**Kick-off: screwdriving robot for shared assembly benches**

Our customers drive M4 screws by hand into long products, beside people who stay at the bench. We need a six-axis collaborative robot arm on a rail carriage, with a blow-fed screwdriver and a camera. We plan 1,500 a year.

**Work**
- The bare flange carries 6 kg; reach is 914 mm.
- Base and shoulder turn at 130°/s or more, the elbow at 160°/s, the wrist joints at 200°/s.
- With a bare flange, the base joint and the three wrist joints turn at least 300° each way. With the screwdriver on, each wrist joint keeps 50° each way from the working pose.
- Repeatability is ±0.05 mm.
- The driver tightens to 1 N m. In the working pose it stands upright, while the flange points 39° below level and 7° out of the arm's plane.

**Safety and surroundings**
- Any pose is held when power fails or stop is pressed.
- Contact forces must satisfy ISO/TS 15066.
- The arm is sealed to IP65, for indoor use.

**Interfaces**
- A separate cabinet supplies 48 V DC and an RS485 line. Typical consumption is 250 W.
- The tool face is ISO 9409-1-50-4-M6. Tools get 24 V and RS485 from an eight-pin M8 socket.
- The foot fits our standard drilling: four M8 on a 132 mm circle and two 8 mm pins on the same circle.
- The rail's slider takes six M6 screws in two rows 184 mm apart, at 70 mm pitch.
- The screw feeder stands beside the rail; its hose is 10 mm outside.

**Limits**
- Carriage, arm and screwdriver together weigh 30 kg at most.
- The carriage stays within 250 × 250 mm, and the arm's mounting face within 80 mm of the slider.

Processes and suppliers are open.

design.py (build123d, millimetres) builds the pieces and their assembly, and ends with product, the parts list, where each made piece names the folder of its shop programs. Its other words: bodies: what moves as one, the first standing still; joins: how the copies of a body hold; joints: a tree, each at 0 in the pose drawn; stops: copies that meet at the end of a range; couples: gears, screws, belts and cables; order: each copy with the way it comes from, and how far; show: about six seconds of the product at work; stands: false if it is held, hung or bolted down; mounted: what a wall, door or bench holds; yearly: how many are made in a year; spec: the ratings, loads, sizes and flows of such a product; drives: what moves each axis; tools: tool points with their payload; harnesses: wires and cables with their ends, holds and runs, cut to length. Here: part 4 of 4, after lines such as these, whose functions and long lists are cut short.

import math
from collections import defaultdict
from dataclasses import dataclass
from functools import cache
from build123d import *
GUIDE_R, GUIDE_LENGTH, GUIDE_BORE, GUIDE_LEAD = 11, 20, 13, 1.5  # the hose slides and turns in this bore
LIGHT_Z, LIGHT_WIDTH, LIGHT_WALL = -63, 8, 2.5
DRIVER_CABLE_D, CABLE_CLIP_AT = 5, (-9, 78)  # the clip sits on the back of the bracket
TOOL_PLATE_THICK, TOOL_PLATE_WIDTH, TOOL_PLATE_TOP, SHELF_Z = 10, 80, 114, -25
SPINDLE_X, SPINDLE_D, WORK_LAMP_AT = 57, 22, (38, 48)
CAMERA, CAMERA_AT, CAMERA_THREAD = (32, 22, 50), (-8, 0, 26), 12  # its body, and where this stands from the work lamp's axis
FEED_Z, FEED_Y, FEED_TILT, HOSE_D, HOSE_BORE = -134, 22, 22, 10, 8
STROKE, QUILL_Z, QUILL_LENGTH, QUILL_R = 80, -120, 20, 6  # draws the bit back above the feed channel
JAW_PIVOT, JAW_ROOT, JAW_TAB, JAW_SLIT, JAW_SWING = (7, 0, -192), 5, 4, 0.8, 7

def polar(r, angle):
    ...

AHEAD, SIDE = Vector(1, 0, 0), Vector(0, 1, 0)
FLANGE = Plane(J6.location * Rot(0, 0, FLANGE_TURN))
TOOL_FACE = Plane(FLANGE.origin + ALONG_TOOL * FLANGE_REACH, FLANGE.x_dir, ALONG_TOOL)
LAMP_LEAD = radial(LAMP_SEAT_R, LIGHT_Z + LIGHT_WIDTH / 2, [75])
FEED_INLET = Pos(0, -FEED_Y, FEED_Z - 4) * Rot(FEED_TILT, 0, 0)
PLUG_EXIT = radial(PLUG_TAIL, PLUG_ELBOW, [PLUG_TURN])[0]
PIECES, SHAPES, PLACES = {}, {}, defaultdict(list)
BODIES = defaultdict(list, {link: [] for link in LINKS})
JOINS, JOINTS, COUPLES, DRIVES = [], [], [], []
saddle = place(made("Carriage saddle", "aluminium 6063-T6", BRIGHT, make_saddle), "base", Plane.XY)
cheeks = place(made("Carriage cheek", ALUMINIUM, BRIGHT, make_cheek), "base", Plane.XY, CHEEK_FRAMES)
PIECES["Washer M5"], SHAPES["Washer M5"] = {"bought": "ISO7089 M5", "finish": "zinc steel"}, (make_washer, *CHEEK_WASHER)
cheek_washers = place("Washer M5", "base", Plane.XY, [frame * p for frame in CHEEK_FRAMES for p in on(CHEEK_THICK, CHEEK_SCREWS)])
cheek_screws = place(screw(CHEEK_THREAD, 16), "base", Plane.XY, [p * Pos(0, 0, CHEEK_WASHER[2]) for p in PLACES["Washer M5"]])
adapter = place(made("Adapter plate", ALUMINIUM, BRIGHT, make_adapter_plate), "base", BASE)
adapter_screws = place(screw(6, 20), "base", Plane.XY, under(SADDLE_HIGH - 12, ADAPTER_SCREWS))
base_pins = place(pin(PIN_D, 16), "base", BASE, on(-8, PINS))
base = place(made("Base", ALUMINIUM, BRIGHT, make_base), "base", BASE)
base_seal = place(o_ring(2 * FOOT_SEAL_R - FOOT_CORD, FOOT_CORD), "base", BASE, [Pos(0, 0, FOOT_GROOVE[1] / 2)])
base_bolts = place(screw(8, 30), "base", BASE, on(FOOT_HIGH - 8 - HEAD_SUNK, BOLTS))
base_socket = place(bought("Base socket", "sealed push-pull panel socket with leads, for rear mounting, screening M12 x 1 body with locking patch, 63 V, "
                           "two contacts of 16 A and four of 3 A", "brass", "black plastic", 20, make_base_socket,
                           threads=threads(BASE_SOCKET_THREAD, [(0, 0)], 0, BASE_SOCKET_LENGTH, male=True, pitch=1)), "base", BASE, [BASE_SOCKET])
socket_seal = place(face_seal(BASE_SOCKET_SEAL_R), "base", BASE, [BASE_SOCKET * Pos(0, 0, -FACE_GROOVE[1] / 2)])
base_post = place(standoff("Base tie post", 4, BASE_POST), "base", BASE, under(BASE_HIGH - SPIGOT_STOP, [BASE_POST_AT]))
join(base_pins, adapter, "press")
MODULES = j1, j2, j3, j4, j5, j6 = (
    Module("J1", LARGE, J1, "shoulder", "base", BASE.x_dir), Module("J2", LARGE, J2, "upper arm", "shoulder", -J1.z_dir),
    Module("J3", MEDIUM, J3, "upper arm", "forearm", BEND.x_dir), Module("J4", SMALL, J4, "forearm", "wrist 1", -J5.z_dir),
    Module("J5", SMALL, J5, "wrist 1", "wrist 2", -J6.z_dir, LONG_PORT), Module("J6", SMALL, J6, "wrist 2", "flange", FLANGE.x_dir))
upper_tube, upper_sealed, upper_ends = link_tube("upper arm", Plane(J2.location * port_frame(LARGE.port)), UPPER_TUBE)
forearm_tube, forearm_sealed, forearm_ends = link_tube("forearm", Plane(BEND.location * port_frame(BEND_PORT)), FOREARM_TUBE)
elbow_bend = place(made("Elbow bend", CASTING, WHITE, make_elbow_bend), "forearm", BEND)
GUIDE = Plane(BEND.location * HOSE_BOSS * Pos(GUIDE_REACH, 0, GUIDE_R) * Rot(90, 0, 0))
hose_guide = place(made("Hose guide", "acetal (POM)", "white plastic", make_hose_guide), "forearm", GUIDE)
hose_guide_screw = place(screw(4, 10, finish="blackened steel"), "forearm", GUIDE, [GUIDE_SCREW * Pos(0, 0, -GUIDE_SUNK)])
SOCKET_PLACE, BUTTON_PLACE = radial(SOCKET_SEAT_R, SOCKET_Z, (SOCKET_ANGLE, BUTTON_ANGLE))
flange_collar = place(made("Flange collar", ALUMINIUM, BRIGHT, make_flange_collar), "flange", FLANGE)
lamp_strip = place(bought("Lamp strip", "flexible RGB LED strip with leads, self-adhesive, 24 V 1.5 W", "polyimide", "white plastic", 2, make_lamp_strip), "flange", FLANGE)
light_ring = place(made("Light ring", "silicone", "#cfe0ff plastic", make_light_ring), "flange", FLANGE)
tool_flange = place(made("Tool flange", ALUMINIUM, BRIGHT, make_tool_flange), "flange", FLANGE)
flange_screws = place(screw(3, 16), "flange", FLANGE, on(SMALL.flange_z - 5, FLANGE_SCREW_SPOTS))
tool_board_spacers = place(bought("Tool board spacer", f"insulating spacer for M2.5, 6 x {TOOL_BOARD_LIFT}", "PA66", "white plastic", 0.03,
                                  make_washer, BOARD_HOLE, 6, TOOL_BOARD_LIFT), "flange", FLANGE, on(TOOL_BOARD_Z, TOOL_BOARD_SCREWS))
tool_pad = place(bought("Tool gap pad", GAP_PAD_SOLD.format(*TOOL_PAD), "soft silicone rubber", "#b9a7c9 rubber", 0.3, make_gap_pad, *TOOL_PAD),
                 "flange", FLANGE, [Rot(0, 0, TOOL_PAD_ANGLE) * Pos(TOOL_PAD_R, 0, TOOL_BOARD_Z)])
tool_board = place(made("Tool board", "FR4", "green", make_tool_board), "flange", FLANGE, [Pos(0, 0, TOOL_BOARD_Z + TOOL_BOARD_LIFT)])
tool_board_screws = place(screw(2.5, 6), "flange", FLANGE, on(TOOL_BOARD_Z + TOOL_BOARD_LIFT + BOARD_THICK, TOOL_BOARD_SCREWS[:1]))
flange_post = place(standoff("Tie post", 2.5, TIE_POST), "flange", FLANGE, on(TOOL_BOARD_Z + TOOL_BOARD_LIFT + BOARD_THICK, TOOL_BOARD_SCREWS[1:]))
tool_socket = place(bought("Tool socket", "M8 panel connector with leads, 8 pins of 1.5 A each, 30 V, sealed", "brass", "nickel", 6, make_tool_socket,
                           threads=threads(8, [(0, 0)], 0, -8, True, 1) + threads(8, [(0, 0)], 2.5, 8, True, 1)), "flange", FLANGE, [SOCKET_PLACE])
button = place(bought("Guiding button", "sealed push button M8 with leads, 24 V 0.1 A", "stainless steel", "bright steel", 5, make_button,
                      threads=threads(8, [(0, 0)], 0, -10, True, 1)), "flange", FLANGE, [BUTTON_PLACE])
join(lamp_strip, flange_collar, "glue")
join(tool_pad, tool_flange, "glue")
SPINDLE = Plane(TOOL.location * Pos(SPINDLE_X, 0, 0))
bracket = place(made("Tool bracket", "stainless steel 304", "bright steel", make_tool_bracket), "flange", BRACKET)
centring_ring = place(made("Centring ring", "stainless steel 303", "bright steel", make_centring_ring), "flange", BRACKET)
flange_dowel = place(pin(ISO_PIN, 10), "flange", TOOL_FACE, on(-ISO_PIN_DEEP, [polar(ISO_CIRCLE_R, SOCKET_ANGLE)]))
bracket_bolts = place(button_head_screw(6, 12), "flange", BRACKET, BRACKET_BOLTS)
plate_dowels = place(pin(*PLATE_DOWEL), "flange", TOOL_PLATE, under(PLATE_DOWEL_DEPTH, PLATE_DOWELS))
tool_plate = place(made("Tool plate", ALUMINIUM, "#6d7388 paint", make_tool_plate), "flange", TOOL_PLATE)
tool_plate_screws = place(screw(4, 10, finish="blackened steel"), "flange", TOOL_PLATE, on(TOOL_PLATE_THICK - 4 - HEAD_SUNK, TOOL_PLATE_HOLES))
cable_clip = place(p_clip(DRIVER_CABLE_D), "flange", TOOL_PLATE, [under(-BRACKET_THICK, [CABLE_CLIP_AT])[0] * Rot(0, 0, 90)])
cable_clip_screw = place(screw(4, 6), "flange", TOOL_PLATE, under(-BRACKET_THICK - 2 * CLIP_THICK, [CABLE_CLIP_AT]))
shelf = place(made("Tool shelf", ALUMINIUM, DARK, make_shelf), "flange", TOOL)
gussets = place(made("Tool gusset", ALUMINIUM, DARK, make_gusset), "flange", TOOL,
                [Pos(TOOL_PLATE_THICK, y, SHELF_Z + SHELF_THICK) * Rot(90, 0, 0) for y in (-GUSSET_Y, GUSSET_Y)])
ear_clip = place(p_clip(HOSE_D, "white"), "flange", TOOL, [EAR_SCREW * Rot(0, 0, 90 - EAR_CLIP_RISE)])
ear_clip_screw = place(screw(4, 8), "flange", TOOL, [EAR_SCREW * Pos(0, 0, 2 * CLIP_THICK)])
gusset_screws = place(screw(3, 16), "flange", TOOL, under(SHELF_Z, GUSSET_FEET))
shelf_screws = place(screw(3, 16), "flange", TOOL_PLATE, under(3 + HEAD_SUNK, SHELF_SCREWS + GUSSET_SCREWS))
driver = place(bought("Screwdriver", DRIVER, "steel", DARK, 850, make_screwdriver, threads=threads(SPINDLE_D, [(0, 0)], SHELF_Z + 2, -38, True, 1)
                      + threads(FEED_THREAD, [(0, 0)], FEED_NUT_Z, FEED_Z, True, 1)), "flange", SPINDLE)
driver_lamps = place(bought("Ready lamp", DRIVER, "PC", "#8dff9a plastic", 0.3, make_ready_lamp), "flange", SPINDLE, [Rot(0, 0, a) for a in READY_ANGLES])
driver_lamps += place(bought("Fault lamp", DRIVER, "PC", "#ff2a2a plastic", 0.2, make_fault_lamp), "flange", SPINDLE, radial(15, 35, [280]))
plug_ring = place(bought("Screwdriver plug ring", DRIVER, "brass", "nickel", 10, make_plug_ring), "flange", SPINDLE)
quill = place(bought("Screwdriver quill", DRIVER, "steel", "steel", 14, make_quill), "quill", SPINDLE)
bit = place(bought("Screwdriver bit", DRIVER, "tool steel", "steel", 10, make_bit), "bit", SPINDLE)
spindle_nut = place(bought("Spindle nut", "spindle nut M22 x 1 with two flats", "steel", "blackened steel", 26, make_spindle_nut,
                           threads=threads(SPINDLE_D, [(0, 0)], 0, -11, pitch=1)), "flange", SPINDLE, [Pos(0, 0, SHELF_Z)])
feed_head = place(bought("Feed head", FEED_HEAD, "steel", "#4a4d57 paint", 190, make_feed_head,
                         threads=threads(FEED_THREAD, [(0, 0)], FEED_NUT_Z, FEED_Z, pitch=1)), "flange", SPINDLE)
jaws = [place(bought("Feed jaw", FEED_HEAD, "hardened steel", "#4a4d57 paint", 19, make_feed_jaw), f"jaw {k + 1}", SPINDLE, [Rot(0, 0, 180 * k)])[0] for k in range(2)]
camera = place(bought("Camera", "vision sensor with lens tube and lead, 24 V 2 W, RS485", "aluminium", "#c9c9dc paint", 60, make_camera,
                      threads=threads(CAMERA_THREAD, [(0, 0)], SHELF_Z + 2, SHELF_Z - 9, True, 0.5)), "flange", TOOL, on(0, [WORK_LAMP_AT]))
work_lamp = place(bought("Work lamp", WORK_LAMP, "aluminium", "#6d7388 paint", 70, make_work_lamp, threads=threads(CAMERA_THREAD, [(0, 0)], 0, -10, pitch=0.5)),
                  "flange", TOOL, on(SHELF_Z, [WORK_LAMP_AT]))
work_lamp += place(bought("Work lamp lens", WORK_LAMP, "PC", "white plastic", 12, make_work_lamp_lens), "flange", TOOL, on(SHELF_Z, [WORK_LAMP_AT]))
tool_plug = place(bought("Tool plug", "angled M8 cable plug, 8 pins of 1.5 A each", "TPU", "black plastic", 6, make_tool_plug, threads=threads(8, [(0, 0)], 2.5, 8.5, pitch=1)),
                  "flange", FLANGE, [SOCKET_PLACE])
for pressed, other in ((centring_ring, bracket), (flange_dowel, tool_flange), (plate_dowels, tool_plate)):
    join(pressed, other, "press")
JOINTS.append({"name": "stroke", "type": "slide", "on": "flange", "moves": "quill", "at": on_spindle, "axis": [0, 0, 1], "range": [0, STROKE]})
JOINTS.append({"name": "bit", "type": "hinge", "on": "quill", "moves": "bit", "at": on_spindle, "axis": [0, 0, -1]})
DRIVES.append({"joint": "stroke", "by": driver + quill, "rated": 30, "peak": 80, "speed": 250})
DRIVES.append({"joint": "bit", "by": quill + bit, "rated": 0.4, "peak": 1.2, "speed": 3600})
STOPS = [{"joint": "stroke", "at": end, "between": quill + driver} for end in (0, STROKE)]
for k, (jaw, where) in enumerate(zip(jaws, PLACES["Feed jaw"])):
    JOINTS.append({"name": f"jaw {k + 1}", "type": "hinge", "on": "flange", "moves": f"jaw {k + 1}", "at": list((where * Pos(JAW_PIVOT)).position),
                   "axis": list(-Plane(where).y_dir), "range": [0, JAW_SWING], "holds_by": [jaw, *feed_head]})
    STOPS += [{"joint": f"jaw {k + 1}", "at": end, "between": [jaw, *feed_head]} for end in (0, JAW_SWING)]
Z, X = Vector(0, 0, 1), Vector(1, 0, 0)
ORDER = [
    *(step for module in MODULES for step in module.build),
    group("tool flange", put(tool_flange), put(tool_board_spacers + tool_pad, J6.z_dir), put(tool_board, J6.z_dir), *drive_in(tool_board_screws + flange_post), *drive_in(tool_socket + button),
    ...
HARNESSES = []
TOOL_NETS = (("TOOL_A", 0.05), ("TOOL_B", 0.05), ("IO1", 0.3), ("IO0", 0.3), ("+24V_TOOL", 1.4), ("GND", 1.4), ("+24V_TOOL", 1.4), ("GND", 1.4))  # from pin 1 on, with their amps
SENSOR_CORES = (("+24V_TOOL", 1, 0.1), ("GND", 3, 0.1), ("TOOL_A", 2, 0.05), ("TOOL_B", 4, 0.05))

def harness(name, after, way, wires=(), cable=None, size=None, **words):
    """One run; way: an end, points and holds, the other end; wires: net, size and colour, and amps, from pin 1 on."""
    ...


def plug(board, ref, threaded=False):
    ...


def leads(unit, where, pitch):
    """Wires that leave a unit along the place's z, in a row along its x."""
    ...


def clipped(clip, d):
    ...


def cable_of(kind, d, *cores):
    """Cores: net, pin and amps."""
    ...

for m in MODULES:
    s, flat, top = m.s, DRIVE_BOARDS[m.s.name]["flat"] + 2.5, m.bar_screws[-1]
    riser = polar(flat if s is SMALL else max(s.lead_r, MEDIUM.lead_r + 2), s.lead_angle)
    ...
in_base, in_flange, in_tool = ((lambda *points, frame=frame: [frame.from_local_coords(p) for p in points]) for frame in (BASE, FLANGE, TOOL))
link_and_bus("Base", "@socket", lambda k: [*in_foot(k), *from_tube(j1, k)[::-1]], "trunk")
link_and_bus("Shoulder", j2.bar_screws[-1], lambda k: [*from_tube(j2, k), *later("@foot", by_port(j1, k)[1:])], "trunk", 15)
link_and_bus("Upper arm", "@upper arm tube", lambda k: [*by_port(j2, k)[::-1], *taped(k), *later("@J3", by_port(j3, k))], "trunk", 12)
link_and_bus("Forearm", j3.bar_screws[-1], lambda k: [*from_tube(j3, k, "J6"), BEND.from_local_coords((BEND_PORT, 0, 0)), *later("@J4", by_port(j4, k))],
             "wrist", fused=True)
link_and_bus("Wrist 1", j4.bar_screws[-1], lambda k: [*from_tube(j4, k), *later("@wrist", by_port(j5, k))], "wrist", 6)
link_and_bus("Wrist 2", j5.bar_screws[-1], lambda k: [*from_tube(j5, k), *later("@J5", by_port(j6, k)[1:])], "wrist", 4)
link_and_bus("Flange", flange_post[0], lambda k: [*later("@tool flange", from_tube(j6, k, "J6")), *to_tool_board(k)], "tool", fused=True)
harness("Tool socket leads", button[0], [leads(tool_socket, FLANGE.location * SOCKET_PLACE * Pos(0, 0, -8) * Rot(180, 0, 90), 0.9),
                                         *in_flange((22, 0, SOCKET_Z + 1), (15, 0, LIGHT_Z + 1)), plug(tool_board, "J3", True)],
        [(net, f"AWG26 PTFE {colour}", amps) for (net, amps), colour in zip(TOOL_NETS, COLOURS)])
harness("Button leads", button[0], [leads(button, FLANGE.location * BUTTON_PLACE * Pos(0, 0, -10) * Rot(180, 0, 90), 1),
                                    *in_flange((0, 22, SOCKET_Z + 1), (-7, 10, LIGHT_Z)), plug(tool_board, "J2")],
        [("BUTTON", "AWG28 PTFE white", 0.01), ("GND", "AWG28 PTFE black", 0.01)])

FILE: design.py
harness("Lamp strip leads", "@lit collar", [leads(lamp_strip, FLANGE.location * LAMP_LEAD[0] * Rot(180, 0, 90), 0.9),
                                            *in_flange((*polar(20, 75), LIGHT_Z + 4)), plug(tool_board, "J4", True)],
        [(net, f"AWG28 PTFE {colour}", 0.07) for net, colour in (("+24V_LAMP", "black"), ("RED", "red"), ("GREEN", "green"), ("BLUE", "blue"))])

plug_exit = Plane(FLANGE.location * SOCKET_PLACE * PLUG_EXIT)
# The cable crosses the back of the tool plate and loops out at its edge, so that it clears the wrist as J6 turns
harness("Screwdriver cable", tool_plug[0],
        [{"on": driver[0], "by": "lead", "at": list(SPINDLE.from_local_coords((0, 0, 285))), "out": [0, 0, 1]},
         (588, -165, 612), (555, -250, 540), (542, -250, 420), clipped(cable_clip, DRIVER_CABLE_D), *in_tool((-12, 25, 73)),
         {"on": tool_socket[0], "drawn": tool_plug[0], "by": "M8 8", "at": list(plug_exit.origin), "out": list(plug_exit.z_dir)}],
        cable=cable_of("8x0.25 robot cable", DRIVER_CABLE_D, *((net, k + 1, amps) for k, (net, amps) in enumerate(TOOL_NETS))))
driver_socket = lambda y, z: {"on": driver[0], "by": "M5 4", "at": list(SPINDLE.from_local_coords((0, y, z))), "out": list(SIDE), "keyed": "the two sockets are wired alike"}
lamp_x, lamp_y = WORK_LAMP_AT
harness("Work lamp lead", feed_head[0], [{"on": work_lamp[0], "by": "lead", "at": list(*in_tool((lamp_x - 10, lamp_y, SHELF_Z - 3))), "out": list(-X)},
                                         *in_tool((10, 48, SHELF_Z - 4), (0, 50, SHELF_Z + 8), (15, 58, -3), (45, 64, 0)), driver_socket(20, 0)],
        cable=cable_of("2x0.14 cable", 3, *SENSOR_CORES[:2]))
harness("Camera lead", feed_head[0], [{"on": camera[0], "by": "lead", "at": list(*in_tool((lamp_x + CAMERA_AT[0], lamp_y, CAMERA_AT[2] + CAMERA[2]))), "out": list(Z)},
                                      *in_tool((28, 48, 90), (12, 48, 97), (-2, 48, 85), (-2, 52, 50), (8, 62, 22), (35, 72, 18)), driver_socket(17, 20)],
        cable=cable_of("4x0.14 cable", 3, *SENSOR_CORES))
# The clip on the shelf turns the hose outward, so that it swings in an S past the wrist and over the elbow. There it only passes the guide, which lets
#   the wrist's twist spread over its whole length. Behind the upper arm it goes on to the screw feeder beside the rail
# While the screwdriver is fitted, the cell's program keeps J4 within 65 degrees of this pose, and J5 and J6 within 60
harness("Feed hose", hose_guide_screw[0],
        [{"on": feed_head[0], "by": "fitting", "at": list((SPINDLE.location * FEED_INLET).position), "out": list(Plane(FEED_INLET).z_dir)},
         (598, -180, 231), clipped(ear_clip, HOSE_D), (589, -308, 319), (573, -368, 375), (552, -400, 449), (531, -395, 529), (508, -359, 601),
         (478, -304, 656), (436, -242, 694), (387, -178, 717), (334, -114, 729), (277, -54, 723), (223, 1, 691),
         *(GUIDE.from_local_coords((0, 0, k * GUIDE_LENGTH)) for k in (-1, 0, 1)), (55, 32, 562), (-41, 51, 471), (-115, 80, 362), (-156, 115, 240),
         {"by": "open", "body": "forearm", "at": [-160, 150, 110], "out": [-0.1, -0.25, 1]}],
        cable={"kind": f"clear PU hose {HOSE_D}x{HOSE_BORE}", "d": HOSE_D})


@cache
def shape_of(piece):
    function, *sizes = SHAPES[piece]
    return function(*sizes)


def copies(piece):
    return [where * shape_of(piece) for where in PLACES[piece]]


if __name__ == "__main__":
    assembly = Compound(children=[
        *copies("Carriage saddle"),  # Carriage saddle
        *copies("Carriage cheek"),  # Carriage cheek
        *copies("Washer M5"),  # Washer M5
        *copies("Screw M5x16"),  # Screw M5x16
        *copies("Adapter plate"),  # Adapter plate
        *copies("Screw M6x20"),  # Screw M6x20
        *copies("Dowel 8x16"),  # Dowel 8x16
        *copies("Base"),  # Base
        *copies("O-ring 115x2"),  # O-ring 115x2
        *copies("Screw M8x30"),  # Screw M8x30
        *copies("Base socket"),  # Base socket
        *copies("O-ring 13x1"),  # O-ring 13x1
        *copies("Base tie post"),  # Base tie post
        *copies("Large housing"),  # Large housing
        *copies("Large stator"),  # Large stator
        *copies("Large windings"),  # Large windings
        *copies("Large rotor"),  # Large rotor
        *copies("Large motor shaft"),  # Large motor shaft
        *copies("Large labyrinth bush"),  # Large labyrinth bush
        *copies("Large clamping sleeve"),  # Large clamping sleeve
        *copies("Large bearing inner ring"),  # Large bearing inner ring
        *copies("Large bearing outer ring"),  # Large bearing outer ring
        *copies("Large wave washer"),  # Large wave washer
        *copies("Large gear cover"),  # Large gear cover
        *copies("Large brake coil"),  # Large brake coil
        *copies("Brake spring"),  # Brake spring
        *copies("Brake spacer 5"),  # Brake spacer 5
        *copies("Large brake armature"),  # Large brake armature
        *copies("Large friction disc"),  # Large friction disc
        *copies("Large brake plate"),  # Large brake plate
        *copies("Countersunk screw M2.5x12"),  # Countersunk screw M2.5x12
        *copies("Large flexspline"),  # Large flexspline
        *copies("Large output bearing outer race"),  # Large output bearing outer race
        *copies("Large output bearing inner race"),  # Large output bearing inner race
        *copies("Large circular spline"),  # Large circular spline
        *copies("Large wave generator"),  # Large wave generator
        *copies("Screw M4x35"),  # Screw M4x35
        *copies("Screw M3x35"),  # Screw M3x35

        *copies("Large output flange"),  # Large output flange
        *copies("Large shaft seal"),  # Large shaft seal
        *copies("O-ring 68x1"),  # O-ring 68x1
        *copies("O-ring 91x1"),  # O-ring 91x1
        *copies("O-ring 96x1"),  # O-ring 96x1
        *copies("O-ring 96x1.5"),  # O-ring 96x1.5
        *copies("Large cable tube"),  # Large cable tube
        *copies("Large tube bearing inner ring"),  # Large tube bearing inner ring
        *copies("Large tube bearing outer ring"),  # Large tube bearing outer ring
        *copies("Grommet 14"),  # Grommet 14
        *copies("Screw M4x22"),  # Screw M4x22
        *copies("Large encoder plate"),  # Large encoder plate
        *copies("Grommet 9"),  # Grommet 9
        *copies("Screw M3x12"),  # Screw M3x12
        *copies("Large motor encoder ring"),  # Large motor encoder ring
        *copies("Set screw M1.6x5"),  # Set screw M1.6x5
        *copies("Large output encoder ring"),  # Large output encoder ring
        *copies("Encoder nut M17"),  # Encoder nut M17
        *copies("Large encoder read head"),  # Large encoder read head
        *copies("Screw M2x8"),  # Screw M2x8
        *copies("Board standoff"),  # Board standoff
        *copies("Large drive board"),  # Large drive board
        *copies("Screw M2.5x6"),  # Screw M2.5x6
        *copies("Tie post"),  # Tie post
        *copies("Large tie bar"),  # Large tie bar
        *copies("Large cap pillar"),  # Large cap pillar
        *copies("Heat block"),  # Heat block
        *copies("Screw M3x10"),  # Screw M3x10
        *copies("Gap pad"),  # Gap pad
        *copies("Large cap gasket"),  # Large cap gasket
        *copies("Large cap"),  # Large cap
        *copies("Cap screw seal"),  # Cap screw seal
        *copies("Button head screw M3x8"),  # Button head screw M3x8
        *copies("Large X-ring"),  # Large X-ring
        *copies("Large slide ring"),  # Large slide ring
        *copies("Large seam ring"),  # Large seam ring
        *copies("Low head screw M4x8"),  # Low head screw M4x8
        *copies("Pull dowel 5x12"),  # Pull dowel 5x12
        *copies("Elbow housing"),  # Elbow housing
        *copies("Elbow stator"),  # Elbow stator
        *copies("Elbow windings"),  # Elbow windings
        *copies("Elbow rotor"),  # Elbow rotor
        *copies("Elbow motor shaft"),  # Elbow motor shaft
        *copies("Elbow labyrinth bush"),  # Elbow labyrinth bush
        *copies("Elbow clamping sleeve"),  # Elbow clamping sleeve
        *copies("Elbow bearing inner ring"),  # Elbow bearing inner ring
        *copies("Elbow bearing outer ring"),  # Elbow bearing outer ring
        *copies("Elbow wave washer"),  # Elbow wave washer
        *copies("Elbow gear cover"),  # Elbow gear cover
        *copies("Elbow brake coil"),  # Elbow brake coil
        *copies("Elbow brake armature"),  # Elbow brake armature
        *copies("Elbow friction disc"),  # Elbow friction disc
        *copies("Elbow brake plate"),  # Elbow brake plate
        *copies("Elbow flexspline"),  # Elbow flexspline
        *copies("Elbow output bearing outer race"),  # Elbow output bearing outer race
        *copies("Elbow output bearing inner race"),  # Elbow output bearing inner race
        *copies("Elbow circular spline"),  # Elbow circular spline
        *copies("Elbow wave generator"),  # Elbow wave generator
        *copies("Screw M3x30"),  # Screw M3x30
        *copies("Elbow output flange"),  # Elbow output flange
        *copies("Elbow shaft seal"),  # Elbow shaft seal
        *copies("O-ring 55x1"),  # O-ring 55x1
        *copies("O-ring 76x1"),  # O-ring 76x1
        *copies("O-ring 77x1"),  # O-ring 77x1
        *copies("O-ring 77x1.5"),  # O-ring 77x1.5
        *copies("Elbow cable tube"),  # Elbow cable tube
        *copies("Elbow tube bearing inner ring"),  # Elbow tube bearing inner ring
        *copies("Elbow tube bearing outer ring"),  # Elbow tube bearing outer ring
        *copies("Grommet 12"),  # Grommet 12
        *copies("Screw M3x20"),  # Screw M3x20
        *copies("Elbow encoder plate"),  # Elbow encoder plate
        *copies("Elbow motor encoder ring"),  # Elbow motor encoder ring
        *copies("Elbow output encoder ring"),  # Elbow output encoder ring
        *copies("Encoder nut M15"),  # Encoder nut M15
        *copies("Elbow encoder read head"),  # Elbow encoder read head
        *copies("Elbow cap pillar"),  # Elbow cap pillar
        *copies("Elbow cap gasket"),  # Elbow cap gasket
        *copies("Elbow cap"),  # Elbow cap
        *copies("Elbow X-ring"),  # Elbow X-ring
        *copies("Elbow slide ring"),  # Elbow slide ring
        *copies("Elbow seam ring"),  # Elbow seam ring
        *copies("Wrist housing"),  # Wrist housing
        *copies("Wrist stator"),  # Wrist stator
        *copies("Wrist windings"),  # Wrist windings
        *copies("Wrist rotor"),  # Wrist rotor
        *copies("Wrist motor shaft"),  # Wrist motor shaft
        *copies("Wrist labyrinth bush"),  # Wrist labyrinth bush
        *copies("Wrist clamping sleeve"),  # Wrist clamping sleeve
        *copies("Wrist bearing inner ring"),  # Wrist bearing inner ring
        *copies("Wrist bearing outer ring"),  # Wrist bearing outer ring
        *copies("Wrist wave washer"),  # Wrist wave washer
        *copies("Wrist gear cover"),  # Wrist gear cover
        *copies("Wrist brake coil"),  # Wrist brake coil
        *copies("Brake spacer 4"),  # Brake spacer 4
        *copies("Wrist brake armature"),  # Wrist brake armature
        *copies("Wrist friction disc"),  # Wrist friction disc
        *copies("Wrist brake plate"),  # Wrist brake plate
        *copies("Countersunk screw M2x10"),  # Countersunk screw M2x10
        *copies("Wrist flexspline"),  # Wrist flexspline
        *copies("Wrist output bearing outer race"),  # Wrist output bearing outer race
        *copies("Wrist output bearing inner race"),  # Wrist output bearing inner race
        *copies("Wrist circular spline"),  # Wrist circular spline
        *copies("Wrist wave generator"),  # Wrist wave generator
        *copies("Screw M3x25"),  # Screw M3x25
        *copies("Screw M2x25"),  # Screw M2x25
        *copies("Wrist output flange"),  # Wrist output flange
        *copies("Wrist shaft seal"),  # Wrist shaft seal
        *copies("O-ring 37x1"),  # O-ring 37x1
        *copies("O-ring 56x1"),  # O-ring 56x1
        *copies("O-ring 60x1"),  # O-ring 60x1
        *copies("O-ring 60x1.5"),  # O-ring 60x1.5
        *copies("Wrist cable tube"),  # Wrist cable tube
        *copies("Wrist tube bearing inner ring"),  # Wrist tube bearing inner ring
        *copies("Wrist tube bearing outer ring"),  # Wrist tube bearing outer ring
        *copies("Grommet 7"),  # Grommet 7
        *copies("Screw M3x16"),  # Screw M3x16
        *copies("Wrist encoder plate"),  # Wrist encoder plate
        *copies("Grommet 6"),  # Grommet 6
        *copies("Wrist motor encoder ring"),  # Wrist motor encoder ring
        *copies("Wrist output encoder ring"),  # Wrist output encoder ring
        *copies("Encoder nut M10"),  # Encoder nut M10
        *copies("Wrist encoder read head"),  # Wrist encoder read head
        *copies("Wrist drive board"),  # Wrist drive board
        *copies("Wrist tie bar"),  # Wrist tie bar
        *copies("Wrist cap pillar"),  # Wrist cap pillar
        *copies("Wrist cap gasket"),  # Wrist cap gasket
        *copies("Wrist cap"),  # Wrist cap
        *copies("Wrist X-ring"),  # Wrist X-ring
        *copies("Wrist slide ring"),  # Wrist slide ring
        *copies("Wrist seam ring"),  # Wrist seam ring
        *copies("Low head screw M3x8"),  # Low head screw M3x8
        *copies("Pull dowel 4x8"),  # Pull dowel 4x8
        *copies("Long wrist housing"),  # Long wrist housing
        *copies("Upper arm tube"),  # Upper arm tube
        *copies("Upper arm flared end"),  # Upper arm flared end
        *copies("Upper arm plain end"),  # Upper arm plain end
        *copies("O-ring 95x1.5"),  # O-ring 95x1.5
        *copies("Large band"),  # Large band
        *copies("O-ring 76x1.5"),  # O-ring 76x1.5
        *copies("Elbow band"),  # Elbow band
        *copies("Forearm tube"),  # Forearm tube
        *copies("Forearm flared end"),  # Forearm flared end
        *copies("Forearm plain end"),  # Forearm plain end
        *copies("O-ring 59x1.5"),  # O-ring 59x1.5
        *copies("Wrist band"),  # Wrist band
        *copies("Elbow bend"),  # Elbow bend
        *copies("Hose guide"),  # Hose guide
        *copies("Flange collar"),  # Flange collar
        *copies("Lamp strip"),  # Lamp strip
        *copies("Light ring"),  # Light ring
        *copies("Tool flange"),  # Tool flange
        *copies("Tool board spacer"),  # Tool board spacer
        *copies("Tool gap pad"),  # Tool gap pad
        *copies("Tool board"),  # Tool board
        *copies("Tool socket"),  # Tool socket
        *copies("Guiding button"),  # Guiding button
        *copies("Tool bracket"),  # Tool bracket
        *copies("Centring ring"),  # Centring ring
        *copies("Dowel 6x10"),  # Dowel 6x10
        *copies("Button head screw M6x12"),  # Button head screw M6x12
        *copies("Dowel 4x10"),  # Dowel 4x10
        *copies("Tool plate"),  # Tool plate
        *copies("Screw M4x10"),  # Screw M4x10
        *copies("Screw M4x6"),  # Screw M4x6
        *copies("P-clip 5"),  # P-clip 5
        *copies("Tool shelf"),  # Tool shelf
        *copies("Tool gusset"),  # Tool gusset
        *copies("P-clip 10"),  # P-clip 10
        *copies("Screw M4x8"),  # Screw M4x8
        *copies("Screwdriver"),  # Screwdriver
        *copies("Ready lamp"),  # Ready lamp
        *copies("Fault lamp"),  # Fault lamp
        *copies("Screwdriver plug ring"),  # Screwdriver plug ring
        *copies("Screwdriver quill"),  # Screwdriver quill
        *copies("Screwdriver bit"),  # Screwdriver bit
        *copies("Spindle nut"),  # Spindle nut
        *copies("Feed head"),  # Feed head
        *copies("Feed jaw"),  # Feed jaw
        *copies("Camera"),  # Camera
        *copies("Work lamp"),  # Work lamp
        *copies("Work lamp lens"),  # Work lamp lens
        *copies("Tool plug"),  # Tool plug
    ])

product = {
    "name": "Six-axis collaborative robot arm, 6 kg, 914 mm, with screwdriver",
    "yearly": 1500,
    "pieces": PIECES,
    "bodies": BODIES,
    "joins": JOINS,
    "joints": JOINTS,
    "stops": STOPS,
    "couples": COUPLES,
    "drives": DRIVES,
    "tools": [{"on": tool_flange[0], "at": list(TOOL_FACE.origin), "payload_kg": 6}],
    "order": ORDER,
    "harnesses": HARNESSES,
    "show": [
        {"move": {"J2": 8, "J3": 14, "J4": 22, "stroke": STROKE}, "seconds": 0.8},
        {"move": {"J1": 25}, "seconds": 0.6},
        {"move": {"J2": 0, "J3": 0, "J4": 0, "stroke": STROKE / 2, "jaw 1": JAW_SWING, "jaw 2": JAW_SWING}, "seconds": 0.8},
        {"move": {"bit": 1440, "stroke": 0, "jaw 1": 0, "jaw 2": 0}, "seconds": 0.6, "steady": True},
        {"move": {"J2": 22, "J3": 40, "J4": 62, "J5": 35, "J6": 40, "stroke": STROKE}, "seconds": 1},
        {"move": {"J1": -340, "J5": 0, "J6": 0}, "seconds": 2.6},
        {"move": {"J2": 0, "J3": 0, "J4": 0, "stroke": STROKE / 2, "jaw 1": JAW_SWING, "jaw 2": JAW_SWING}, "seconds": 0.8},
        {"move": {"bit": 2880, "stroke": 0, "jaw 1": 0, "jaw 2": 0}, "seconds": 0.6, "steady": True}],
    "stands": False,
    "mounted": saddle,
    # 20 kg of arm, and an estimated 4.2 kg of carriage and 1.9 kg of screwdriver with its holder
    "spec": {"grams": 26100, "volts": 48, "watts": 250, "ip": 65, "mates": [[tool_flange[0], "PCD 50"], [base[0], "PCD 132"]]},
}
